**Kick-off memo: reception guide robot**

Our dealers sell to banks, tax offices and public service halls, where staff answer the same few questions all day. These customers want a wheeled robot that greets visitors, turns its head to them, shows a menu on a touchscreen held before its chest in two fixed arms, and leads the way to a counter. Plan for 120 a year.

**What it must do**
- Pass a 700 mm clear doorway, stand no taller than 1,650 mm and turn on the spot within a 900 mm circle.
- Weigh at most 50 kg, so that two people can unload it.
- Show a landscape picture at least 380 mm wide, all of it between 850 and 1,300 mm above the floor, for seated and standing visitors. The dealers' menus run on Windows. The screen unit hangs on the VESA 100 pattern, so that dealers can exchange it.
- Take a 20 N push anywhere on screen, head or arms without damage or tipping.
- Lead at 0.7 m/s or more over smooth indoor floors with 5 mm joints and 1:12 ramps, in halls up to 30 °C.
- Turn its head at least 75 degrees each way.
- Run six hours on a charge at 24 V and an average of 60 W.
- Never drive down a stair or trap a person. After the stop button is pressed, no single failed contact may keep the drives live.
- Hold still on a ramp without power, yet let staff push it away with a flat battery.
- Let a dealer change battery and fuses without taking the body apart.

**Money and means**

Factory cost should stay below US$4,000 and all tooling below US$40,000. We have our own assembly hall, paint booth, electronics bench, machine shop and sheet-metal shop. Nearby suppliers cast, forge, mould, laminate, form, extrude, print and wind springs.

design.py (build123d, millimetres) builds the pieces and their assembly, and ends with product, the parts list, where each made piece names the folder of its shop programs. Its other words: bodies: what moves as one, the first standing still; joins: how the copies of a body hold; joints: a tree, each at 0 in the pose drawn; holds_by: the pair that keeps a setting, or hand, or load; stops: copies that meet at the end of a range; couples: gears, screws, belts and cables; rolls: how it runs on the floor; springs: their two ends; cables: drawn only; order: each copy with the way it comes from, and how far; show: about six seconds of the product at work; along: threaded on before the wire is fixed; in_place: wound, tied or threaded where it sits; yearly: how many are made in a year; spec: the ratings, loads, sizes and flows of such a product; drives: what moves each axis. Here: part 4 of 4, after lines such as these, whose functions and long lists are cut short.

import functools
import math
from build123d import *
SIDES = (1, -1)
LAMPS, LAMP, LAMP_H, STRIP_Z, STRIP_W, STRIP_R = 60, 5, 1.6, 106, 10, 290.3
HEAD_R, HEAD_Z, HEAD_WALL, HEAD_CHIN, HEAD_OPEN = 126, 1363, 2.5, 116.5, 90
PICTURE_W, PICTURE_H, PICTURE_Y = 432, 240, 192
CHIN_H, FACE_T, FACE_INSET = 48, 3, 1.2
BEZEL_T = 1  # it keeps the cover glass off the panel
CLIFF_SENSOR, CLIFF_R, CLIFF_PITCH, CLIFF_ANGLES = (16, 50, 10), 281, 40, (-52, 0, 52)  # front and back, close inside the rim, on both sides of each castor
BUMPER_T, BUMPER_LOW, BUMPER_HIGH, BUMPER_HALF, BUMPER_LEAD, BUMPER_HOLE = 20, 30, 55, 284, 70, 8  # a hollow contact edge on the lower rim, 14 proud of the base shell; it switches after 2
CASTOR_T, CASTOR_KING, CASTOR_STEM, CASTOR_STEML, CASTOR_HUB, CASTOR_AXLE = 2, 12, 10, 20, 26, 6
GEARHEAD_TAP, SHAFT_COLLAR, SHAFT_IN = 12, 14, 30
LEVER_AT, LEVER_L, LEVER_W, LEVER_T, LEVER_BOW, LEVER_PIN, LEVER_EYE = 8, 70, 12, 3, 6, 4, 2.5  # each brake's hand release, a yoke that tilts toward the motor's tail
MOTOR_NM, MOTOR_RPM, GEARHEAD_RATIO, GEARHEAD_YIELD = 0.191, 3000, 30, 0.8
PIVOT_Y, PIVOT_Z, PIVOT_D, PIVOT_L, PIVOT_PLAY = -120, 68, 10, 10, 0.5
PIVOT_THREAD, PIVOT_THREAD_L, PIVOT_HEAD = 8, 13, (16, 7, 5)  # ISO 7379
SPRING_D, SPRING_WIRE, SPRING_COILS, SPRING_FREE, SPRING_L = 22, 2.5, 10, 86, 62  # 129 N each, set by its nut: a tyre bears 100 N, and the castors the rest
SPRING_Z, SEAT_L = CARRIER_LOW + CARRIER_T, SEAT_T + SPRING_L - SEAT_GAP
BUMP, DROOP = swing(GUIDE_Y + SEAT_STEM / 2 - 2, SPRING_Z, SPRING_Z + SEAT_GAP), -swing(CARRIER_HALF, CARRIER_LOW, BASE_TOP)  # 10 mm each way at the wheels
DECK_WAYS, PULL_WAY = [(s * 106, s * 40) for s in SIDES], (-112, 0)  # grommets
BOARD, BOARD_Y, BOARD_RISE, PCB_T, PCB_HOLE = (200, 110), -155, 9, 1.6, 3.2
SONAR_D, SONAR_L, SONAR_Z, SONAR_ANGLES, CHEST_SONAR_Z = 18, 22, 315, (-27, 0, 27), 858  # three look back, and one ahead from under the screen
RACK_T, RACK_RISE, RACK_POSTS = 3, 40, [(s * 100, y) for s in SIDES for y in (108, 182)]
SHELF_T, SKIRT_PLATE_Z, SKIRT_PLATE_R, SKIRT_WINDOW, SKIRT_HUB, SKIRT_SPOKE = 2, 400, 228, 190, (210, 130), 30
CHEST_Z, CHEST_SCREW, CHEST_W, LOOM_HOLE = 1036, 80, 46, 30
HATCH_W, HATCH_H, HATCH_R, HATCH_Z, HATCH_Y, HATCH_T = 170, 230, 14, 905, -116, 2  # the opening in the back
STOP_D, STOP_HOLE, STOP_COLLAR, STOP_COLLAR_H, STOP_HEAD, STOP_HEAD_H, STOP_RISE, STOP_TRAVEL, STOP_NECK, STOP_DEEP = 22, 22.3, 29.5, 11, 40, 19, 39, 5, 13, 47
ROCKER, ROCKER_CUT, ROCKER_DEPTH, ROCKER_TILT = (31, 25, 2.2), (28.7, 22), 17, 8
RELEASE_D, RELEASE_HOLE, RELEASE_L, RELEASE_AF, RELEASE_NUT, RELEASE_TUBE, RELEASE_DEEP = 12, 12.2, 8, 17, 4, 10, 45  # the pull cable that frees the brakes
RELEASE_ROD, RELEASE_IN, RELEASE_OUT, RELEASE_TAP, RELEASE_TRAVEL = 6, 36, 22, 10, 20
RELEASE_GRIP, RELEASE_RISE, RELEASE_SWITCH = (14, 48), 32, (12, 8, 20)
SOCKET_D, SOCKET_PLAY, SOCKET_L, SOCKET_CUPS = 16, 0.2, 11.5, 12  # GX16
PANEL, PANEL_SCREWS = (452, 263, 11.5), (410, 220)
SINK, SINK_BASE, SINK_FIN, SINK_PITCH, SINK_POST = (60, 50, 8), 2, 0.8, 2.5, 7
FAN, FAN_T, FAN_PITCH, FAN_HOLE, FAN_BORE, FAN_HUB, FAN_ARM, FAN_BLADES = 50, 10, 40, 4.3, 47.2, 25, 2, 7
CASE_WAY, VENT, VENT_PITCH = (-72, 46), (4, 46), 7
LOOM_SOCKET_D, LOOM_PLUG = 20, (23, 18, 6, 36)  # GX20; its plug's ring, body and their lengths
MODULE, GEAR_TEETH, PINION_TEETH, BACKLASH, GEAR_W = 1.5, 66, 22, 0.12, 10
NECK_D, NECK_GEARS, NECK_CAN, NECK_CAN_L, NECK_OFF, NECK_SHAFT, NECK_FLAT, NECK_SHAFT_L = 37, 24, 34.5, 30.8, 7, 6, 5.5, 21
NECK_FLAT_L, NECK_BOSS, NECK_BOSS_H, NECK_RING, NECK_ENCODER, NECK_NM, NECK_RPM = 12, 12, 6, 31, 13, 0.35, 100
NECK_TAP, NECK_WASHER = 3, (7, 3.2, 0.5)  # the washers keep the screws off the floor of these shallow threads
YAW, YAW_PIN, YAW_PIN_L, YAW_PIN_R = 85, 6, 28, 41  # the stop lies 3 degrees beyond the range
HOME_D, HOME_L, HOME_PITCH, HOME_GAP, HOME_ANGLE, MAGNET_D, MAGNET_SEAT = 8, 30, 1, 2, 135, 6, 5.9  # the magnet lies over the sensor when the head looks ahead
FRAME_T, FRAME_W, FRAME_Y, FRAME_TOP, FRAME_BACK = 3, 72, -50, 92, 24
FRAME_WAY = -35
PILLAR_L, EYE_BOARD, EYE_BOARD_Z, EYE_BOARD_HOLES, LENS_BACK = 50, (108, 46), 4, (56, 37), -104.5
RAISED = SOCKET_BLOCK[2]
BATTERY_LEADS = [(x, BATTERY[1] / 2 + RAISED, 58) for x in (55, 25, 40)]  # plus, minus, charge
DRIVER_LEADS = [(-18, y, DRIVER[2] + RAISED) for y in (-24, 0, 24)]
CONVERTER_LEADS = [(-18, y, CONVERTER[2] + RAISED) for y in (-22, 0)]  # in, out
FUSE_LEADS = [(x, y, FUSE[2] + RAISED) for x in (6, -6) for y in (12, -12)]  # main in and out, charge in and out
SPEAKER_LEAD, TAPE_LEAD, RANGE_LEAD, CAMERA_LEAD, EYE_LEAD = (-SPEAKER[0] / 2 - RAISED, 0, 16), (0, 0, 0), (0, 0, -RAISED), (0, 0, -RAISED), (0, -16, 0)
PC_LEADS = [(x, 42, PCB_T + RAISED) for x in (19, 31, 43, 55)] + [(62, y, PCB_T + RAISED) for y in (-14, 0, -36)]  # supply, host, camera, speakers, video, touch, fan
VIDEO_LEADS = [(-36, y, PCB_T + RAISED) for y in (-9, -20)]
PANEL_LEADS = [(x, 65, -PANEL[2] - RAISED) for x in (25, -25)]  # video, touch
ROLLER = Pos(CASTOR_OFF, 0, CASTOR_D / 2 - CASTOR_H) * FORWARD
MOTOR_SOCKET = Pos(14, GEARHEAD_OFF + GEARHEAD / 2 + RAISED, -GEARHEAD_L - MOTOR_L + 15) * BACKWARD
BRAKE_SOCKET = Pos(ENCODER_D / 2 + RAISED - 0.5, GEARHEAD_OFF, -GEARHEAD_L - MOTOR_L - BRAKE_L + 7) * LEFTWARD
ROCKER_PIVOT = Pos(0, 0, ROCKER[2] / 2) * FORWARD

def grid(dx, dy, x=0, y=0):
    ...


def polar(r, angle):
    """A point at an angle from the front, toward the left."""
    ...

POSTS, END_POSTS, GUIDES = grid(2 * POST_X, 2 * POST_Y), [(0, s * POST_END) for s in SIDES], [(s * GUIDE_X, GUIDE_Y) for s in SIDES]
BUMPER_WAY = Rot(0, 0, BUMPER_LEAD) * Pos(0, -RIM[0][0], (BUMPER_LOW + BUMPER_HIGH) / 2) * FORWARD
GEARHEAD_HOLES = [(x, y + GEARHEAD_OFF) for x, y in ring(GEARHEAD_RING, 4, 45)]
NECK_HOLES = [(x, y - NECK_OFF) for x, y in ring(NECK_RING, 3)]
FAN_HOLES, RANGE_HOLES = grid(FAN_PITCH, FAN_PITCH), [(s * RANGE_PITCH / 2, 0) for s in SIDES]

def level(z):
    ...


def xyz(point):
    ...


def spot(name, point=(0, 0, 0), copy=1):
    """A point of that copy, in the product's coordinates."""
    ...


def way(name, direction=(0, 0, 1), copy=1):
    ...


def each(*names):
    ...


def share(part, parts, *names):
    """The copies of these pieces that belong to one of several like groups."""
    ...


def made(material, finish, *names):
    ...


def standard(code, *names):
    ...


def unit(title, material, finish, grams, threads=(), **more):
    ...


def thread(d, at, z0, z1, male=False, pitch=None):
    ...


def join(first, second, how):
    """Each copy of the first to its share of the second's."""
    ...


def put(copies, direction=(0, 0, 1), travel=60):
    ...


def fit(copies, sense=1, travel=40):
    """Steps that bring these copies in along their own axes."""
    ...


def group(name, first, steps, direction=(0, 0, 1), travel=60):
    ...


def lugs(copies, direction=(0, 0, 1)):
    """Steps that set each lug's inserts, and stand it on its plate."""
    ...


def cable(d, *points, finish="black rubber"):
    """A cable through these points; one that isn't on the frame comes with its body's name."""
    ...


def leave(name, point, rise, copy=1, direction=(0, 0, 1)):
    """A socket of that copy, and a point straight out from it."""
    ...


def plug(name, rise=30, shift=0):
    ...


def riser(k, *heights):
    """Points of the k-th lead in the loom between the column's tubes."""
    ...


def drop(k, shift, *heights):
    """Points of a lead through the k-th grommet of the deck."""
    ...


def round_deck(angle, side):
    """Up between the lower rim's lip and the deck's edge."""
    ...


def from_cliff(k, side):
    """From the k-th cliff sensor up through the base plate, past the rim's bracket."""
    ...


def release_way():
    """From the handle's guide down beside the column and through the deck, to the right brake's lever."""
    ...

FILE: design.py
def through_neck(x):
    """Up the hollow spindle, where a lead has its length to twist in, and forward through the head's frame."""
    return [(x, 0, CHEST_Z - 15), (x, 0, CHEST_Z + 45), *[["head", (x, y, HEAD_Z + z)] for y, z in ((0, -95), (-8, -52), (FRAME_Y + 15, FRAME_WAY), (FRAME_Y - 4, FRAME_WAY))]]


def drip_loop(k):
    """The k-th lead from inside the chest, through the grommet and down in a loop to the screen's plug."""
    dx, dy = polar(3, 120 * k)
    loop = [(-36, -156, 886), (-38, -153, 856), (-54, -152, 836), (-70, -153, 856)]
    return [*[spot("Chest grommet", (dx, dy, z)) for z in (-30, -6, 8)], *[Vector(p) + (dx, dy, 0) for p in loop], *leave("Screen plug", (dx, -dy, LOOM_PLUG[3] - LOOM_PLUG[2]), 14)[::-1]]


def in_screen(*points):
    return [spot("Screen case", p) for p in points]


def to_computer(k):
    """Into its k-th socket, from the screen's lower edge."""
    return [spot("Computer", Vector(PC_LEADS[k]) + (0, run, rise)) for run, rise in ((40, 3), (4, -2))]


UPWARD, DOWNWARD, FRONT, BACK, LEFT, RIGHT = (0, 0, 1), (0, 0, -1), (0, -1, 0), (0, 1, 0), (1, 0, 0), (-1, 0, 0)
OUT_OF_SCREEN, INTO_SCREEN = way("Screen case"), way("Screen case", DOWNWARD)
WHEELS, TORSO = {1: "left", 2: "right"}, ("Torso front", "Torso back")
XT60_POLE = 3.6
LOOM = (SKIRT_PLATE_Z - 30, SKIRT_PLATE_Z + 30)
WHEEL_NM = round(MOTOR_NM * GEARHEAD_RATIO * GEARHEAD_YIELD, 1)
NECK_RATIO = GEAR_TEETH // PINION_TEETH
CASTOR = "swivel castor, stem or bolt hole 63 x 22, M10 x 20, 50 kg"
GEAR_MOTOR = "brushless gear motor 24 V 60 W, 3.8 A, 30:1 parallel-shaft gearhead 80 mm, spring-applied brake 24 V 4 W 0.08 N m with hand release lever, Hall sensors and 500 pulse encoder"
NECK_DRIVE = "gear motor 37 mm, 24 V, 100 rpm, 0.35 N m, encoder"
WHEEL = "drive wheel 165 x 40, rubber tyre on an aluminium centre, 60 kg"
STOP = "emergency stop button 22 mm, 40 mm head, twist release, 2 NC"
SWITCH = "rectangular rocker switch 31 x 25, cut-out 28.5 x 22, 2-pole, 16 A at 30 V DC"
RELEASE = "twist-lock pull cable with T handle, M12 bush, 20 mm stroke, 820 mm sheath with adjuster, NC switch 2 A"
TOUCH = "toughened capacitive touch cover glass 484 x 291 x 2 for a 19.5 inch panel, with its flex tail"
COOLER = "axial fan 50 x 50 x 10, 12 V 1.2 W, 18 m3/h"
LEVER_RATIO = round(math.degrees(1 / (2 * LEVER_L)), 3)  # the sheath pushes one lever and the wire pulls the other, so each takes half of the stroke
SOCKET = "charge socket GX16, 2 pins, 7 A, with its nut"
SCREEN_SOCKET = "panel socket GX20, 10 pins, 5 A, with its nut"
INSERTS = [
    *join("Base insert", "Base lug", "press"), *[[copy, block, "press"] for copy, block in zip(each("Shell insert"), each("Base lug"))],
    *join("Lug insert", ("Skirt lug", "Apron lug", "Deck lug", "Chest lug"), "press"),
    *join("Skirt insert", "Skirt lug", "press"), *join("Apron insert", ("Apron lug", "Deck lug"), "press"), *join("Chest insert", "Chest lug", "press"),
]

product = {
    "name": "Reception and guide robot with touchscreen",
    "yearly": 120,
    "spec": {
        "grams": 47000,
        "volts": 24, "watts": 60, "run_hours": 6,
        "mates": [["Screen mount-1", "VESA 100"]],
        "loads": [{"on": "Touch glass-1", "newtons": 20, "way": INTO_SCREEN, "at": xyz(spot("Touch glass", (0, PICTURE_Y, FACE_T - BEZEL_T)))}],
    },
    "pieces": {
        **made("mild steel S235", "black paint", "Base plate", "Column foot", "Column tube", "Skirt plate", "Chest plate", "Screen cheek", "Shoulder plate", "Screen mount"),
        **made("mild steel S235", "zinc steel", "Castor bridge", "Rim bracket", "Battery guard", "Motor carrier", "Pivot bracket", "Sensor stand", "Head frame"),
        **made("mild steel S235", "white paint", "Hatch"),
        **made("free-cutting steel 11SMnPb30", "zinc steel", "Wheel hub"),
        **made("spring steel", "spring steel", "Spring"),
        **made("aluminium 5052-H32", "aluminium", "Deck", "Battery shelf", "Screen tray", "Screen strip"),
        **made("aluminium 6061-T6", "aluminium", "Deck post", "Bearing housing", "Spindle"),
        **made("aluminium 6061-T6", "white paint", "Shoulder pad", "Arm hub"),
        **made("brass C360", "brass", "Neck pinion"),
        **made("acetal (POM)", "white plastic", "Neck gear"),
        **made("ABS", "black paint", "Base shell", "Lower rim", "Chest panel", "Cuff"),
        **made("ABS", "white paint", "Front apron", "Rear apron", "Battery door", "Torso front", "Torso back", "Screen case", "Shoulder cover", "Head front", "Head back"),
        **made("PA6", "white paint", "Arm"),
        **made("acrylic", "black glass", "Visor", "Window pane", "Screen bezel"),
        **made("PA12", "white paint", "Hand", "Hatch frame"),
        **made("PA12", "black paint", "Ear pod", "Window frame"),
        **made("PA12", "white plastic", "Base lug", "Deck lug", "Apron lug", "Skirt lug", "Chest lug", "Door frame", "Seam tab", "Face post", "Skull lug", "Spring seat"),
        **made("resin", "red plastic", "Eye lens"),
        **made("FR4", "green plastic", "Chassis board", "Eye board"),
        # Screws and set screws that clamp metal go in with medium threadlocker; those that bear on plastic go in dry, and are tightened to 0.6 N m only
        **standard("ISO4762 M3x6", "Board screw", "Range sensor screw", "Panel screw", "Card screw"),
        **standard("ISO4762 M3x8", "Neck motor screw", "Sound screw", "Lip screw"),
        **standard("ISO4762 M4x8", "Bridge screw", "Bracket screw", "Tape sensor screw", "Cliff sensor screw", "Unit screw", "Stand screw", "Rim screw", "Base screw", "Lug screw",
                   "Shelf screw", "Guard screw", "Fuse screw", "Battery screw"),
        **standard("ISO4762 M4x10", "Housing screw", "Frame screw"),
        **standard("ISO4762 M4x12", "Vesa screw"),
        **standard("ISO4762 M5x8", "Pivot bracket screw"),
        **standard("ISO4762 M5x12", "Motor screw", "Wheel screw"),
        **standard("ISO4762 M5x35", "Arm screw"),
        **standard("ISO4762 M6x10", "Mount screw"),
        **standard("ISO4762 M6x16", "Post screw", "Hand screw"),
        **standard("ISO4762 M6x20", "Column screw"),
        **standard("ISO4017 M8x120", "Guide"),
        **standard("ISO7380 M3x6", "Pillar screw"),
        **standard("ISO7380 M3x16", "Fan screw"),
        **standard("ISO7380 M4x8", "Hatch screw"),
        **standard("ISO7380 M4x10", "Door screw"),
        **standard("ISO4026 M3x6", "Pinion set screw"),
        **standard("ISO4026 M4x8", "Hub set screw"),
        **standard("TAPPING 3.5x13", "Ear screw", "Face screw", "Skull screw"),
        **standard("ISO2338 4x12", "Cuff pin"),
        **standard("ISO7089 M3", "Neck washer"),
        **standard("ISO4032 M8", "Guide nut"),
        **standard("ISO4035 M8x1", "Home nut"),
        **standard("ISO7040 M8", "Pivot nut", "Spring nut"),
        **standard("ISO7040 M10", "Castor nut"),
        **standard("INSERT M4x6", "Base insert", "Shell insert", "Lug insert", "Skirt insert", "Apron insert", "Chest insert", "Door insert", "Hatch insert"),
        **standard("INSERT M6x10", "Hand insert"),
        **standard("CLINCH M4", "Clinch nut", "Shelf nut"),
        **standard("CLINCH M6", "Cheek nut"),
        **standard("STANDOFF M3x10", "Card standoff"),
        **standard("STANDOFF M3x12", "Board standoff"),
        **standard("STANDOFF M4x32", "Case standoff"),
        **standard("STANDOFF M4x35", "Vesa standoff"),
        **standard("BEARING 6805", "Bearing outer ring", "Bearing inner ring"),
        **standard("MAGNET 6x10", "Home magnet"),
        **dict.fromkeys(("Shell screw", "Apron screw", "Skirt screw", "Chest screw", "Cover screw", "Case screw"),
                        unit("wafer head socket screw M4 x 10, head 10 x 1.2", "steel", "zinc steel", 1.6, [thread(4, (0, 0), 0, -10, True)])),
        "Pivot screw": unit("shoulder screw ISO 7379 10 x 10, M8", "alloy steel 12.9", "blackened steel", 21, [thread(PIVOT_THREAD, (0, 0), -PIVOT_L, -PIVOT_L - PIVOT_THREAD_L, True)]),
        "Pillar": unit("male-female hexagon standoff M3 x 50 + 6, 5.5 across flats, brass", "brass", "brass", 11, [thread(3, (0, 0), 0, -6, True), thread(3, (0, 0), PILLAR_L, PILLAR_L - 6)]),
        "Shelf post": unit("male-female hexagon standoff M4 x 40 + 6, 7 across flats, steel", "steel", "zinc steel", 13, [thread(4, (0, 0), 0, -6, True), thread(4, (0, 0), RACK_RISE, RACK_RISE - 8)]),
        "Hand washer": unit("large washer ISO 7093 M6, 6.4 x 18 x 1.6", "steel", "zinc steel", 2.8),
        "Circlip": unit("shaft circlip DIN 471 25 x 1.2, groove 23.9 x 1.3", "spring steel", "blackened steel", 1.8, flexible=True),
        "Key": unit("parallel key DIN6885 A 3 x 3 x 16, steel C45", "steel C45", "bright steel", 1.1),
        "Bush": unit("flanged plain bush 10 x 12 x 9, flange 18, plastic", "filled pa6 with solid lubricant", "dark grey plastic", 0.6),
        # The grooved pins' three ridges are not drawn
        "Stop pin": unit("grooved pin ISO 8740 6 x 28, steel", "steel", "bright steel", 6.2),
        "Gear pin": unit("grooved pin ISO 8740 4 x 12, steel", "steel", "bright steel", 1.2),
        "Arm pin": unit("grooved pin ISO 8740 6 x 70, steel", "steel", "bright steel", 15.5),
        "Shoulder cap": unit("domed ribbed end plug for 50 mm tube with a 43 mm bore", "LDPE", "white plastic", 13),
        "Neck liner": unit("ribbed push-in cable bush for a 16 mm hole, 13 x 16 x 10, nylon", "pa66", "black plastic", 1),  # its ribs are not drawn
        "Battery pad": unit("self-adhesive EPDM foam pad 50 x 20 x 3", "foam", "black rubber", 0.4),
        **dict.fromkeys(("Deck grommet", "Head grommet"), unit("rubber grommet for a 20 mm hole, 20 x 15, 3 mm panel", "rubber", "black rubber", 2.2, flexible=True)),
        "Chest grommet": unit("rubber grommet for a 35 mm hole, 35 x 28, 2 mm panel", "rubber", "black rubber", 5.3, flexible=True),
        "Pull grommet": unit("rubber grommet for a 12 mm hole, 12 x 8, 3 mm panel", "rubber", "black rubber", 1, flexible=True),
        "Loom grommet": unit("rubber grommet for a 30 mm hole, 30 x 24, 2 mm panel", "rubber", "black rubber", 4.2, flexible=True),
        "Microphone boot": unit("self-adhesive silicone microphone boot 5 x 2 x 12", "silicone", "black rubber", 0.2),
        "Castor head": unit(CASTOR, "zinc steel", "zinc steel", 37, [thread(CASTOR_STEM, (0, 0), 0, CASTOR_STEML, True, 1.5)]),
        "Castor fork": unit(CASTOR, "zinc steel", "zinc steel", 75),
        "Castor wheel": unit(CASTOR, "rubber", "grey", 58),
        "Drive motor": unit(GEAR_MOTOR, "aluminium", "dark grey paint", 2350, [thread(5, p, 0, -GEARHEAD_TAP) for p in GEARHEAD_HOLES]),
        "Drive shaft": unit(GEAR_MOTOR, "steel", "steel", 60),
        "Brake lever": unit(GEAR_MOTOR, "steel", "zinc steel", 45),
        "Wheel centre": unit(WHEEL, "aluminium", "aluminium", 320),
        "Tyre": unit(WHEEL, "rubber", "black rubber", 320),
        "Neck motor": unit(NECK_DRIVE, "steel", "zinc steel", 170, [thread(3, p, 0, -NECK_TAP) for p in NECK_HOLES]),
        "Neck shaft": unit(NECK_DRIVE, "steel", "steel", 7),
        "Battery": unit("lithium battery pack 24 V 20 Ah with protection board and thermistor", "lithium cells", "#2458a8 plastic", 3700),
        "Fuse holder": unit("two-way blade fuse holder with a 15 A and a 5 A fuse, 32 V", "pa6", "black plastic", 50),
        "Motor driver": unit("brushless motor driver 24 V 8 A, encoder input, RS-485", "aluminium", "black paint", 200),
        "Converter": unit("DC-DC converter 24 V to 12 V 6 A", "aluminium", "aluminium", 220),
        "Range sensor": unit("solid-state lidar range sensor 5 V 2.5 W, field 120 x 65 degrees, 8 m, with outputs for a warning zone, a stop zone and floor seen", "ABS", "black plastic", 60, [thread(3, p, 0, 6) for p in RANGE_HOLES]),
        "Tape sensor": unit("magnetic guide tape sensor 5 V 0.3 W, 8 points", "aluminium", "dark grey paint", 90),
        "Cliff sensor": unit("infrared floor-drop sensor 5 V 0.1 W", "ABS", "black plastic", 8),
        "Bumper": unit("self-adhesive hollow contact edge 25 x 20, 770 long, switching travel 2 mm, overtravel 12 mm, with its 8k2 end resistor", "rubber", "black rubber", 170),
        "Home sensor": unit("Hall proximity sensor M8 x 1 x 30, 5 V 0.05 W", "brass, nickel plated", "nickel", 10, [thread(HOME_D, (0, 0), 0, HOME_L, True, HOME_PITCH)]),
        "Sonar": unit("ultrasonic sensor 18 mm, 5 V 0.1 W, 0.2 to 2 m, 60 degree beam", "ABS", "black plastic", 12),
        "Light strip": unit("self-adhesive LED strip 24 V 6 W, blue, 10 mm wide, 60 lamps", "polyimide", "#2a8cff plastic", 35, flexible=True),
        "Display panel": unit("19.5 inch LCD panel 12 V 14 W, with the touch glass's USB controller", "steel", "#1d3f8c plastic", 1600, [thread(3, p, -PANEL[2], 5 - PANEL[2]) for p in grid(*PANEL_SCREWS)]),
        "Touch glass": unit(TOUCH, "glass", "clear", 700),
        "Touch tail": unit(TOUCH, "polyimide", "black plastic", 1, flexible=True),
        "Computer": unit("3.5 inch single-board computer 12 V 15 W with heat sink, fan header and 2 x 3 W loudspeaker outputs", "FR4", "green plastic", 300,
                         [thread(3, p, PCB_T + SINK[2], PCB_T) for p in FAN_HOLES]),
        "Fan frame": unit(COOLER, "pbt, glass-filled", "black plastic", 13.9),
        "Fan rotor": unit(COOLER, "pbt, glass-filled", "dark grey plastic", 9.6),
        "Video board": unit("HDMI to LVDS video board 12 V 2 W", "FR4", "green plastic", 45),
        "Camera": unit("USB camera module 2 megapixel with microphones, 5 V 1 W", "FR4", "black plastic", 10),
        "Speaker": unit("box loudspeaker 8 ohm 5 W", "ABS", "black plastic", 60),
        "Stop body": unit(STOP, "pa6", "black plastic", 14, [thread(STOP_D, (0, 0), -STOP_NECK, -0.5, True, 1.5)]),
        "Stop head": unit(STOP, "pa6", "red plastic", 14),
        "Stop nut": unit(STOP, "pa6", "grey plastic", 4, [thread(STOP_D, (0, 0), -HATCH_T - 6, -HATCH_T, False, 1.5)]),
        "Stop contacts": unit(STOP, "pa6", "grey plastic", 28),
        "Release body": unit(RELEASE, "zinc steel", "zinc steel", 38, [thread(RELEASE_D, (0, 0), 0, HATCH_T + RELEASE_L, True, 1)]),
        "Release rod": unit(RELEASE, "stainless steel 304", "stainless steel", 13, [thread(RELEASE_ROD, (0, 0), RELEASE_IN + HATCH_T + RELEASE_OUT - RELEASE_TAP, RELEASE_IN + HATCH_T + RELEASE_OUT, True)]),
        "Release nut": unit(RELEASE, "zinc steel", "zinc steel", 4, [thread(RELEASE_D, (0, 0), 0, RELEASE_NUT, False, 1)]),
        "Release handle": unit(RELEASE, "pa6", "black plastic", 10, [thread(RELEASE_ROD, (0, 0), RELEASE_OUT - RELEASE_TAP, RELEASE_OUT)]),
        "Main switch housing": unit(SWITCH, "pa66", "black plastic", 11),
        "Main switch rocker": unit(SWITCH, "pa66", "black plastic", 3.6),
        "Charge socket": unit(SOCKET, "zinc alloy, nickel plated", "nickel", 12, [thread(SOCKET_D, (0, 0), 0, SOCKET_L, True, 1)]),
        "Socket nut": unit(SOCKET, "brass, nickel plated", "nickel", 1.4, [thread(SOCKET_D, (0, 0), 0, 2, False, 1)]),
        "Screen socket": unit(SCREEN_SOCKET, "zinc alloy, nickel plated", "nickel", 20, [thread(LOOM_SOCKET_D, (0, 0), 0, SOCKET_L, True, 1)]),
        "Screen socket nut": unit(SCREEN_SOCKET, "brass, nickel plated", "nickel", 2.4, [thread(LOOM_SOCKET_D, (0, 0), 0, 2, False, 1)]),
        "Screen plug": unit("cable plug GX20, 10 contacts, with screw ring and cable clamp", "zinc alloy, nickel plated", "nickel", 28, [thread(LOOM_SOCKET_D, (0, 0), -LOOM_PLUG[2], 0, False, 1)]),
    },
    "bodies": {
        "frame": ["Base plate-1"],
        "carrier": each("Motor carrier", "Bush", "Drive motor", "Motor screw"),
        **{f"{side} wheel": share(k, 2, "Drive shaft", "Key", "Wheel hub", "Hub set screw", "Wheel centre", "Tyre", "Wheel screw") for k, side in WHEELS.items()},
        **{f"castor {part} {k}": [f"Castor {part}-{k}"] for k in (1, 2, 3, 4) for part in ("fork", "wheel")},
        "head": each("Spindle", "Bearing inner ring", "Circlip", "Neck gear", "Gear pin", "Stop pin", "Home magnet", "Head frame", "Frame screw", "Neck liner", "Head grommet", "Pillar", "Eye board", "Camera",
                     "Microphone boot", "Pillar screw", "Head front", "Visor", "Eye lens", "Face post", "Face screw", "Ear pod", "Ear screw", "Skull lug", "Head back", "Skull screw"),
        "neck pinion": each("Neck shaft", "Neck pinion", "Pinion set screw"),
        "stop button": each("Stop head"),
        "release handle": each("Release rod", "Release handle"),
        **{f"{side} brake lever": [f"Brake lever-{k}"] for k, side in WHEELS.items()},
        "fan": each("Fan rotor"),
        "rocker": each("Main switch rocker"),
    },
    "joins": [
        *[[f"Column tube-{k}", plate, "weld"] for k in (1, 2) for plate in (*each("Column foot", "Skirt plate", "Chest plate", "Shoulder plate"), f"Screen cheek-{k}")],
        *[pair for first, second in (
            ("Bush", "Motor carrier"), ("Clinch nut", "Deck"), ("Shelf nut", "Battery shelf"), ("Cheek nut", "Screen cheek"),
            ("Board standoff", "Deck"), ("Card standoff", "Screen tray"), ("Vesa standoff", "Screen tray"), ("Case standoff", "Screen tray"),
            ("Bearing inner ring", "Spindle"), ("Gear pin", "Spindle"), ("Gear pin", "Neck gear"), ("Stop pin", "Neck gear"), ("Home magnet", "Neck gear"), ("Neck liner", "Spindle"),
            ("Door insert", "Door frame"), ("Hatch insert", "Hatch frame"), ("Hand insert", "Hand"), ("Arm pin", "Arm hub"), ("Cuff pin", "Cuff"), ("Shoulder cap", "Arm hub"),
        ) for pair in join(first, second, "press")],
        *INSERTS,
        # Structural acrylic on primed nylon and ABS, which fills the cuff's socket round the arm; transfer tape under the screen's glass, bezel and strip
        # Face posts and skull lugs are screwed to their mates first, and bonded where they then lie; the seam tabs are bonded with both halves in the trimming fixtures
        *[pair for first, second in (
            ("Seam tab", TORSO), ("Chest panel", "Torso front"), ("Hatch frame", "Torso back"), ("Door frame", "Rear apron"), ("Window frame", "Front apron"), ("Window pane", "Window frame"),
            ("Battery pad", "Battery guard"), ("Light strip", "Lower rim"), ("Bumper", "Lower rim"), ("Arm hub", "Arm"), ("Cuff", "Arm"),
            ("Visor", "Head front"), ("Eye lens", "Visor"), ("Face post", "Head front"), ("Skull lug", "Head front"), ("Microphone boot", "Camera"),
            ("Touch tail", "Touch glass"), ("Touch glass", "Screen bezel"), ("Screen bezel", "Display panel"), ("Screen strip", "Screen tray"),
        ) for pair in join(first, second, "glue")],
        *[[copy, shell, "glue"] for copy, shell in zip(each("Sonar"), each("Rear apron", "Battery door", "Rear apron", "Chest panel"))],
        *join("Main switch housing", "Hatch", "snap"),
    ],
    "joints": [
        {"name": "suspension", "type": "hinge", "on": "frame", "moves": "carrier", "at": [0, PIVOT_Y, PIVOT_Z], "axis": LEFT, "range": [-DROOP, BUMP]},
        *[{"name": f"{side} wheel", "type": "hinge", "on": "carrier", "moves": f"{side} wheel", "at": xyz(spot("Tyre", copy=k)), "axis": LEFT} for k, side in WHEELS.items()],
        *[joint for k in (1, 2, 3, 4) for joint in (
            {"name": f"castor swivel {k}", "type": "hinge", "on": "frame", "moves": f"castor fork {k}", "at": xyz(spot("Castor head", copy=k)), "axis": UPWARD},
            {"name": f"castor wheel {k}", "type": "hinge", "on": f"castor fork {k}", "moves": f"castor wheel {k}", "at": xyz(spot("Castor fork", ROLLER.position, k)), "axis": LEFT},
        )],
        {"name": "head yaw", "type": "hinge", "on": "frame", "moves": "head", "at": xyz(spot("Spindle")), "axis": UPWARD, "range": [-YAW, YAW]},
        {"name": "neck pinion", "type": "hinge", "on": "frame", "moves": "neck pinion", "at": xyz(spot("Neck shaft")), "axis": UPWARD},
        {"name": "stop button", "type": "slide", "on": "frame", "moves": "stop button", "at": xyz(spot("Stop head")), "axis": FRONT, "range": [0, STOP_TRAVEL]},
        # The quarter turn that locks the handle is not drawn
        {"name": "brake release", "type": "slide", "on": "frame", "moves": "release handle", "at": xyz(spot("Release rod")), "axis": BACK, "range": [0, RELEASE_TRAVEL],
         "holds_by": each("Release rod", "Release body")},
        *[{"name": f"{side} brake lever", "type": "hinge", "on": "carrier", "moves": f"{side} brake lever", "at": xyz(spot("Brake lever", copy=k)), "axis": way("Brake lever", RIGHT, k),
           "range": [0, round(LEVER_RATIO * RELEASE_TRAVEL, 2)]} for k, side in WHEELS.items()],
        {"name": "fan", "type": "hinge", "on": "frame", "moves": "fan", "at": xyz(spot("Fan rotor")), "axis": way("Fan rotor")},
        {"name": "main switch", "type": "hinge", "on": "frame", "moves": "rocker", "at": xyz(spot("Main switch rocker", ROCKER_PIVOT.position)), "axis": way("Main switch rocker", BACK), "range": [0, 2 * ROCKER_TILT]},
    ],
    "stops": [{"joint": "suspension", "at": at, "between": ["Motor carrier-1", other]} for at, other in ((BUMP, "Spring seat-1"), (-DROOP, "Base plate-1"))],
    "couples": [
        {"follows": "neck pinion", "drive": "head yaw", "ratio": -NECK_RATIO, "between": ["Neck pinion-1", "Neck gear-1"]},
        *[{"follows": f"{side} brake lever", "drive": "brake release", "ratio": LEVER_RATIO, "cable": True} for side in WHEELS.values()],
    ],
    "springs": [{"copy": f"Spring-{k + 1}", "from": ["carrier", [x, y, SPRING_Z]], "to": ["frame", [x, y, SPRING_Z + SPRING_L]]} for k, (x, y) in enumerate(GUIDES)],
    "rolls": {"along": FRONT, "wheels": [*[[f"{side} wheel", f"Tyre-{k}"] for k, side in WHEELS.items()], *[[f"castor wheel {k}", f"Castor wheel-{k}"] for k in (1, 2, 3, 4)]]},
    "drives": [
        *[{"joint": f"{side} wheel", "by": [f"Drive motor-{k}", f"Drive shaft-{k}"], "rated": WHEEL_NM, "peak": 8, "speed": 6 * MOTOR_RPM / GEARHEAD_RATIO, "brake": True} for k, side in WHEELS.items()],
        {"joint": "head yaw", "by": ["Neck motor-1", "Neck shaft-1"], "rated": round(NECK_NM * NECK_RATIO * 0.95, 1), "peak": 3, "speed": 6 * NECK_RPM / NECK_RATIO},
    ],
    # Rails
    #   24 V: battery, 20 Ah, through the 15 A fuse and the main switch to the chassis board, and straight back; 11 A with all at its rating, 17 A for a second
    #   24 V drives: through two relays in series, each on its own contact of the stop button; both wheel drivers (3.8 A each, 6.6 A peak) and the neck bridge (1.4 A)
    #     After the first, a third relay, on the same contact of the button as the second, switches in 47 ohm, which fills the drivers' capacitors; the second then bridges both. The controller reads the rail behind each, and doesn't start on a welded one
    #     The handle on the hatch frees both by a pull cable, with or without a battery, and stays out by a quarter turn; its switch lies in the stop button's supply, so the drives are then cut
    #   Charge: 29 V 3 A from the socket through the board's diode and the 5 A fuse to the battery's protection board, so the socket's pins are dead.
    #     A charger's voltage holds the first relay off through a transistor, whatever the controller does
    #   12 V: converter, 6 A; computer with its fan and loudspeakers, video board and panel (3.3 A)
    #   5 V: the board's own module, 2 A; controller, neck encoder, sensors, eyes (1.5 A)
    # Wheel motors, Hall sensors and encoders: one hybrid cable from each driver, which takes RS-485 from the board; each brake has a lead from the board
    # Neck motor and its encoder: six cores from the board. Home, range, tape and cliff sensors, bumper, sonars, light strip, eyes and stop button: a lead each to the board
    #   Only leads that may be swapped without harm have like plugs. The controller brakes at 1 m/s2 for range sensors and sonars
    #   For bumper and cliff sensors it sets the brakes, and drops the relays 0.05 s later, so that the drives hold the speed until the brakes bite
    # Speeds that the controller allows
    #   0.8 m/s forward, only while the range sensor under the screen reports floor, which it sees to 1.2 m ahead of the castors: with 0.15 s of delay the robot stops in 0.44 m
    #   0.1 m/s otherwise: down a 1:12 ramp it stops in 20 mm, within the cliff sensors' warning
    #   0.05 m/s with anything in a warning zone, 0.6 m round the front and the hands' sweep: down that ramp it stops in 6 mm, within the bumper's overtravel. The chest's sonar finds glass at the hands' height
    # Computer: USB to the board and the camera, with its 12 V through the screen's plug; USB to the touch controller, which the glass's tail plugs into; HDMI with 12 V to the video board
    #   Its fan draws 5 m3/h of hall air through the case's back onto the sink, 0.6 W/K, which runs at about 55 C in a hall of 25; the air leaves along the top
    #   The screen's loom is made on the bench, with a keyed plug on each of its three tails; its GX20 plug passes the chest's grommet as the torso's front goes on or comes off
    # The battery's plus and minus are single cores of 2.5 mm2, and the release switch's two of 0.5; every other lead is one sheath with all its cores, and its small plugs and ties are not drawn
    # Service: behind the door's four screws lie both fuses and the battery's plugs, and the battery slides out after two more.
    #   The base shell lifts to the waist after its four screws, and the aprons then come off board and drivers. The screen comes off after its plug, the range sensor's, and four screws
    "cables": [
        cable(4, *leave("Battery", BATTERY_LEADS[0], 12, direction=BACK), (64, 250, 320), (80, 232, 324), *leave("Fuse holder", FUSE_LEADS[0], 22)[::-1], finish="red plastic"),

        cable(4, *leave("Fuse holder", FUSE_LEADS[1], 35), (68, 145, 352), (22, 40, 350), *riser(3, *LOOM, 820), (38, 35, 915), *leave("Main switch housing", (0, 0, -ROCKER_DEPTH - 5), -25)[::-1], finish="red plastic"),
        cable(4, *leave("Main switch housing", (10, 0, -ROCKER_DEPTH - 5), -25), (24, 35, 910), *riser(1, 820, *LOOM[::-1]), (30, -70, 310), *plug("battery", shift=XT60_POLE)[::-1], finish="red plastic"),
        cable(4, *leave("Battery", BATTERY_LEADS[1], 12, direction=BACK), (19, 252, 334), (26, 225, 347), (38, 100, 347), (38, 0, 325), (50, -75, 295), *plug("battery", shift=-XT60_POLE)[::-1]),
        cable(4, *leave("Battery", BATTERY_LEADS[2], 12, direction=BACK), (44, 255, 328), (66, 238, 332), *leave("Fuse holder", FUSE_LEADS[2], 24)[::-1]),
        cable(4, *leave("Fuse holder", FUSE_LEADS[3], 28), (78, 150, 332), (90, 0, 325), (94, -130, 290), *plug("charge")[::-1]),
        cable(4, *leave("Charge socket", (0, 0, -SOCKET_CUPS), -22), (100, 140, 338), (98, 0, 320), (98, -115, 285), *plug("charger")[::-1]),
        cable(4, *release_way(), finish="grey plastic"),
        cable(1.5, ["release handle", spot("Release rod")], *release_way(), ["left brake lever", spot("Brake lever", (0, LEVER_L, LEVER_T / 2))], finish="steel"),
        *[cable(1.5, *leave("Release body", (s * 2.5, RELEASE_SWITCH[1], -RELEASE_IN - RAISED), -12), (-28 - s * 2.5, 48, 955), *leave("Stop contacts", (5, -8 + s * 2, -STOP_DEEP), -18)[::-1]) for s in SIDES],
        cable(4, *leave("Stop contacts", (0, 0, -STOP_DEEP), -22), (0, 24, 945), *riser(4, 860, *LOOM[::-1], 358), (25, -60, 330), (80, -160, 300), *plug("stop")[::-1]),
        cable(5, *plug("converter"), (45, -75, 285), (-65, -50, 292), (-112, 30, 298), *leave("Converter", CONVERTER_LEADS[0], 32)[::-1], finish="red plastic"),
        cable(4, *leave("Converter", CONVERTER_LEADS[1], 45), (-110, 70, 345), (-35, 25, 350), *riser(5, *LOOM, 820), (-18, -55, 895), *drip_loop(0)),
        cable(3.5, *plug("host"), (15, -150, 305), (-5, -45, 335), *riser(7, *LOOM, 830), (-16, -58, 902), *drip_loop(1)),
        cable(3.5, *[["head", p] for p in (*leave("Camera", CAMERA_LEAD, -14), (-6, -66, HEAD_Z + 22), (-5, -68, HEAD_Z - 18))], *through_neck(-3)[::-1], (-18, -45, 930), *drip_loop(2)),
        *[cable(d, *leave("Screen socket", (*polar(3, 120 * k), -SOCKET_CUPS), -5), *in_screen((CASE_WAY[0] - 8 * (2 - k), 72, -25)), *to_computer(k)) for k, d in enumerate((3, 2.5, 2.5))],
        *[cable(3, *leave("Speaker", SPEAKER_LEAD, 14, k, RIGHT), *in_screen(*over), *to_computer(3)) for k, over in ((1, ((100, 104, -28), (-45, 104, -30))), (2, ((-105, 88, -32),)))],
        cable(3, *plug("eyes"), (25, -150, 310), (4, -45, 330), *riser(8, *LOOM, 960), *through_neck(3), *[["head", p] for p in leave("Eye board", EYE_LEAD, -18)[::-1]]),
        cable(4, *plug("neck"), (-70, -140, 305), (-20, -35, 335), *riser(6, *LOOM, 880), (32, 48, 985), (50, 76, 1040), *leave("Neck motor", (-7.5, -NECK_OFF - 11, -NECK_GEARS - NECK_CAN_L - 7), 22, direction=RIGHT)[::-1]),
        cable(3, *plug("home"), (8, -150, 315), (0, -50, 340), *riser(0, *LOOM, 880), (32, 25, 975), (38, 38, 1040), *leave("Home sensor", (0, 0, 0), -30)[::-1], finish="grey plastic"),
        cable(5, *plug("left drive"), (0, -80, 292), (110, -35, 300), *leave("Motor driver", DRIVER_LEADS[1], 30)[::-1], finish="red plastic"),
        cable(5, *plug("right drive"), (-90, -75, 300), (-128, -12, 305), *leave("Motor driver", DRIVER_LEADS[1], 30, 2)[::-1], finish="red plastic"),
        cable(4, *plug("left signals"), (-50, -135, 295), (115, -75, 295), *leave("Motor driver", DRIVER_LEADS[0], 25)[::-1], finish="grey plastic"),
        cable(4, *plug("right signals"), (-130, -120, 290), (-162, -10, 295), *leave("Motor driver", DRIVER_LEADS[0], 25, 2)[::-1], finish="grey plastic"),
        *[cable(6, *leave("Motor driver", DRIVER_LEADS[2], 22, k), (s * 127, s * 32, 286), *drop(k - 1, s * 3, 268, 225, 200), ["carrier", (s * 98, s * 24, 178)],
                *[["carrier", p] for p in leave("Drive motor", MOTOR_SOCKET.position, 16, k, BACK)[::-1]]) for k, s in zip((1, 2), SIDES)],
        *[cable(3, *plug(f"{WHEELS[k]} brake"), (s * 60, -150, 288), (s * 96, s * 40 - 28, 284), *drop(k - 1, -s * 3.5, 262, 225, 200), ["carrier", (s * 72, s * 56, 140)],
                *[["carrier", p] for p in leave("Drive motor", BRAKE_SOCKET.position, 16, k, LEFT)[::-1]]) for k, s in zip((1, 2), SIDES)],
        cable(3, *plug("light"), (130, -160, 275), (215, -80, 262), *[(*polar(r, 80), z) for r, z in ((250, 228), (264, 172), (286, 144), (292, 128), (292, STRIP_Z + STRIP_W / 2))]),
        cable(4, *leave("Tape sensor", TAPE_LEAD, -35), (-20, -190, 100), *round_deck(0, -1), (-40, -226, 272), *plug("tape")[::-1], finish="grey plastic"),
        *[cable(3, *from_cliff(k, side), *round_deck(angle, side), *over, *plug(f"cliff {4 - k}")[::-1], finish="grey plastic") for k, angle, side, over in zip(
            (1, 2, 3), CLIFF_ANGLES, (1, 1, -1), ([(-150, -180, 275)], [(30, -215, 290), (-40, -205, 290)], [(140, -175, 285), (-20, -190, 298)]))],
        *[cable(3, *from_cliff(k, side), *under, *[(x + dx, y + dy, z) for z in (196, 206, 220, 262)], *over, *plug(f"cliff {k}")[::-1], finish="grey plastic") for k, side, under, (x, y), (dx, dy), over in (
            (4, 1, [(176, 168, 118), (124, 84, 176)], DECK_WAYS[0], (-1, 5), [(104, 8, 296), (78, -110, 292)]),
            (5, -1, [(32, 232, 118), (80, 110, 176)], DECK_WAYS[0], (-1, -5), [(94, -4, 290), (62, -112, 284)]),
            (6, -1, [(-176, 168, 118), (-132, 40, 180)], DECK_WAYS[1], (1, -5), [(-80, -85, 312), (20, -135, 300)]),
        )],
        cable(3, *[(BUMPER_WAY * level(z)).position for z in (0, -10)], (*polar(274, BUMPER_LEAD), 60), *round_deck(BUMPER_LEAD, -1), (150, -150, 280), (-10, -180, 292), *plug("bumper")[::-1]),
        cable(4, *leave("Range sensor", RANGE_LEAD, -18), (-10, -206, 268), *plug("range", 22)[::-1], finish="grey plastic"),
        cable(3, *leave("Range sensor", RANGE_LEAD, -14, 2), (-12, -162, 930), *[spot("Chest grommet", (4, 8, z)) for z in (10, -6, -30)], (-8, -50, 890), *riser(2, 820, *LOOM[::-1]), (22, -50, 340), (50, -150, 308),
              *plug("floor")[::-1], finish="grey plastic"),
        *[cable(3, *leave("Sonar", (0, 0, -SONAR_L), -9, k), *over, *plug(f"sonar {k}")[::-1], finish="grey plastic") for k, over in (
            (1, [(106, 180, 312), (108, 0, 312), (70, -110, 305), (-15, -170, 290)]),
            (2, [(-22, 241, 305), (-75, 241, 305), (-92, 215, 308), (-94, 40, 320), (-80, -130, 300)]),
            (3, [(-106, 180, 312), (-104, 0, 325), (-92, -135, 296)]),
            (4, [(2, -50, 840), *riser(9, 780, *LOOM[::-1]), (12, -50, 345), (36, -150, 315)]),
        )],
        cable(4, *[spot("Computer", Vector(PC_LEADS[4]) + (5 + run, 0, -2)) for run in (0, 30)], *[spot("Video board", Vector(VIDEO_LEADS[0]) + (-5 - run, 0, -2)) for run in (30, 0)]),
        cable(2, *leave("Fan frame", (FAN / 2, -12, 2), 10, direction=LEFT), spot("Computer", Vector(PC_LEADS[6]) + (-14, 4, 2)), spot("Computer", Vector(PC_LEADS[6]) + (-5, 0, -2))),
        cable(2, spot("Computer", Vector(PC_LEADS[5]) + (5, 0, -2)), spot("Computer", Vector(PC_LEADS[5]) + (25, -3, 2)), *[spot("Display panel", Vector(PANEL_LEADS[1]) + (0, -4 - run, 2 - run / 3)) for run in (20, 0)]),
        cable(2, *[spot("Video board", Vector(VIDEO_LEADS[1]) + (-5 - run, 0, -2)) for run in (0, 25)], *[spot("Display panel", Vector(PANEL_LEADS[0]) + (5 + run, 0, 2 - run / 3)) for run in (15, 0)]),
    ],
    "order": [
        {"put": each("Base plate")},
        *[step for k in (1, 2, 3, 4) for step in group(f"castor {k}", [f"Castor bridge-{k}"], [put(share(k, 4, "Castor head", "Castor fork", "Castor wheel"), DOWNWARD), *fit([f"Castor nut-{k}"])], travel=100)],
        *fit(each("Bridge screw")),
        *fit(each("Tape sensor", "Cliff sensor"), travel=10), *fit(each("Tape sensor screw", "Cliff sensor screw"), travel=10),
        put(each("Deck post"), travel=180), *fit(each("Post screw")[:6], travel=18),
        *fit(each("Guide"), travel=130), *fit(each("Guide nut"), travel=125), put(each("Pivot bracket")), *fit(each("Pivot bracket screw")),
        *group("drives", each("Motor carrier"), [
            *fit(each("Bush")),
            *[{"put": share(k, 2, "Drive motor", "Drive shaft", "Brake lever"), "path": [[-s * 33, 0, 0], [0, 0, 100]]} for k, s in zip(WHEELS, SIDES)],
            *fit(each("Motor screw")), *fit(each("Key"), travel=10), *fit(each("Wheel hub")), *fit(each("Hub set screw"), travel=15),
            *[step for k in WHEELS for step in fit(share(k, 2, "Wheel centre", "Tyre"))], *fit(each("Wheel screw")),
        ], travel=220),
        *fit(each("Pivot screw")), *fit(each("Pivot nut"), travel=15),
        put(each("Spring"), travel=110), put(each("Spring seat"), travel=110), *fit(each("Spring nut")),
        *[put([f"Rim bracket-{k}"], way("Rim bracket", FRONT, k)) for k in range(1, 7)], *fit(each("Bracket screw")),
        *group("lower rim", each("Lower rim"), [*lugs(each("Base lug")), *fit(each("Base screw")), put(each("Bumper"), FRONT)], travel=240), *fit(each("Rim screw")),
        {"put": each("Light strip"), "in_place": "wound"},
        # The pull cable's lower end is led through its grommet and hooked into both brake levers before the deck is lowered
        *group("deck", each("Deck"), [
            *fit(each("Clinch nut")), *fit(each("Board standoff"), -1), put(each("Deck grommet", "Pull grommet")), put(each("Motor driver", "Converter")), *fit(each("Unit screw")), *fit(each("Shelf post")),
            *lugs(each("Deck lug")), *fit(each("Lug screw")[8:12]),
            *group("range sensor", each("Sensor stand"), [*fit(["Range sensor-1"]), *fit(each("Range sensor screw"))]), *fit(each("Stand screw")),
        ]),
        *fit(each("Post screw")[6:]), put(each("Chassis board")), *fit(each("Board screw")),
        *group("column", each("Column foot"), [
            put(each("Column tube")), put(each("Skirt plate"), travel=760), put(each("Chest plate"), travel=120), put(["Screen cheek-1"], LEFT), put(["Screen cheek-2"], RIGHT),
            put(each("Shoulder plate"), travel=80), *fit(each("Cheek nut"), travel=15), put(each("Loom grommet"), travel=20),
            *lugs(each("Skirt lug")), *lugs(each("Apron lug"), DOWNWARD), *fit(each("Lug screw")[:8]),
        ]),
        *fit(each("Column screw")),
        *group("battery shelf", each("Battery shelf"), [
            *fit(each("Shelf nut")), *group("guard", each("Battery guard"), [put(each("Battery pad"), DOWNWARD, 10)]), put(each("Fuse holder")), *fit(each("Guard screw", "Fuse screw")),
        ], BACK, 260),
        *fit(each("Shelf screw")), put(each("Battery"), BACK, 240), *fit(each("Battery screw")),
        put(each("Neck motor", "Neck shaft"), DOWNWARD, 23), *fit(each("Neck washer")), *fit(each("Neck motor screw")), *fit(each("Home sensor")), *fit(each("Home nut"), travel=20),
        *lugs(each("Chest lug")), *fit(each("Lug screw")[12:]),
        # On the bench each inner ring is pressed home by its own face, and the housing slides over the outer rings
        *group("neck bearing", each("Spindle"), [
            put(each("Neck gear"), DOWNWARD, 80), *fit(each("Gear pin")), *fit(each("Stop pin", "Home magnet")), put(share(1, 2, "Bearing outer ring", "Bearing inner ring"), DOWNWARD),
            put(each("Bearing housing"), DOWNWARD), put(share(2, 2, "Bearing outer ring", "Bearing inner ring"), DOWNWARD), put(each("Circlip"), DOWNWARD, 15),
        ], travel=80),
        *fit(each("Housing screw")), *fit(each("Neck pinion")), *fit(each("Pinion set screw"), travel=15),
        *group("front apron", each("Front apron"), [put(each("Window frame"), BACK), *fit(each("Window pane"))], FRONT, 200),
        *group("rear apron", each("Rear apron"), [
            put(each("Door frame"), FRONT), *fit(each("Door insert")), *fit(each("Sonar")[::2]), *fit(each("Charge socket"), -1), *fit(each("Socket nut")),
        ], BACK, 200),
        *fit(each("Apron screw")),
        *group("torso front", each("Torso front"), [put(each("Chest panel"), BACK, 150), *fit(each("Chest grommet"), travel=15), *fit(["Sonar-4"]), *fit(share(1, 2, "Seam tab"), -1, 15)], FRONT, 300),
        *group("torso back", each("Torso back"), [put(each("Hatch frame"), BACK), *fit(each("Hatch insert")), *fit(share(2, 2, "Seam tab"), -1, 15)], BACK, 300),
        *fit(each("Skirt screw", "Chest screw")),
        put(each("Base shell"), travel=1200), *fit(each("Shell screw")),
        *group("door", each("Battery door"), fit(["Sonar-2"]), BACK), *fit(each("Door screw")),
        put(each("Shoulder cover"), travel=240), *fit(each("Cover screw")), *fit(each("Shoulder pad")),
        *group("screen", each("Screen tray"), [
            *fit(each("Card standoff", "Vesa standoff", "Case standoff"), -1), *fit(each("Display panel")), *fit(each("Panel screw")), *fit(each("Computer", "Video board", "Speaker")), *fit(each("Card screw", "Sound screw")),
            *fit(each("Fan frame", "Fan rotor")), *fit(each("Fan screw")),
            *fit(each("Screen bezel")), *fit(each("Touch glass")), {"put": each("Touch tail"), "in_place": "threaded"}, *fit(each("Screen strip")),
            *group("screen case", each("Screen case"), [*fit(each("Screen socket"), -1), *fit(each("Screen socket nut"))], INTO_SCREEN), *fit(each("Case screw")),
            *group("screen mount", each("Screen mount"), [*fit(["Range sensor-2"]), *fit(each("Lip screw"))], INTO_SCREEN), *fit(each("Vesa screw")),
        ], OUT_OF_SCREEN, 100),
        *fit(each("Mount screw")), *fit(each("Screen plug"), travel=10),
        # The play of its four screws lets an arm swing 5 mm at the hand, which is set to a 4 mm shim on the screen's edge
        *[step for k, side in WHEELS.items() for step in group(f"{side} arm", [f"Arm-{k}"], [
            *fit([f"Arm hub-{k}"], travel=80), *fit([f"Arm pin-{k}"], travel=80),
            *group(f"{side} hand", [f"Hand-{k}"], [
                *fit([f"Hand insert-{k}"]), put([f"Cuff-{k}"], BACK), *fit([f"Cuff pin-{k}"], -1), *fit([f"Hand washer-{k}"]), *fit([f"Hand screw-{k}"], travel=50),
            ], FRONT),
        ], way("Arm hub", copy=k), 120)],
        *fit(each("Arm screw"), travel=110), *fit(each("Shoulder cap")),
        *group("head frame", each("Head frame"), [
            *fit(each("Head grommet"), travel=15), *fit(each("Pillar")), *fit(each("Eye board", "Camera")), *fit(each("Pillar screw", "Microphone boot")),
        ]),
        *fit(each("Frame screw")), *fit(each("Neck liner")), put(each("Face post"), FRONT), *fit(each("Face screw")),
        *group("face", each("Head front"), [*group("visor", each("Visor"), [put(each("Eye lens"), BACK)], BACK, 140), *fit(each("Ear pod")), *fit(each("Ear screw"))], FRONT, 180),
        *group("head back", each("Head back"), [*fit(each("Skull lug"), -1), *fit(each("Skull screw"))], BACK, 140),
        *group("hatch", each("Hatch"), [
            *fit(each("Stop body", "Stop head")), *fit(each("Stop nut"), -1), *fit(each("Stop contacts"), -1), *fit(each("Main switch housing", "Main switch rocker")),
            *fit(each("Release body", "Release rod"), -1), *fit(each("Release nut")), *fit(each("Release handle")),
        ], BACK, 90),
        *fit(each("Hatch screw")),
    ],
    "show": [
        {"light": True, "seconds": 0.5},
        {"move": {"roll": 400}, "seconds": 1.5},
        {"move": {"head yaw": 60}, "seconds": 1},
        {"move": {"head yaw": -60, "roll": 200}, "seconds": 1.5},
        {"move": {"head yaw": 0, "roll": 0}, "seconds": 1.5},
    ],
}
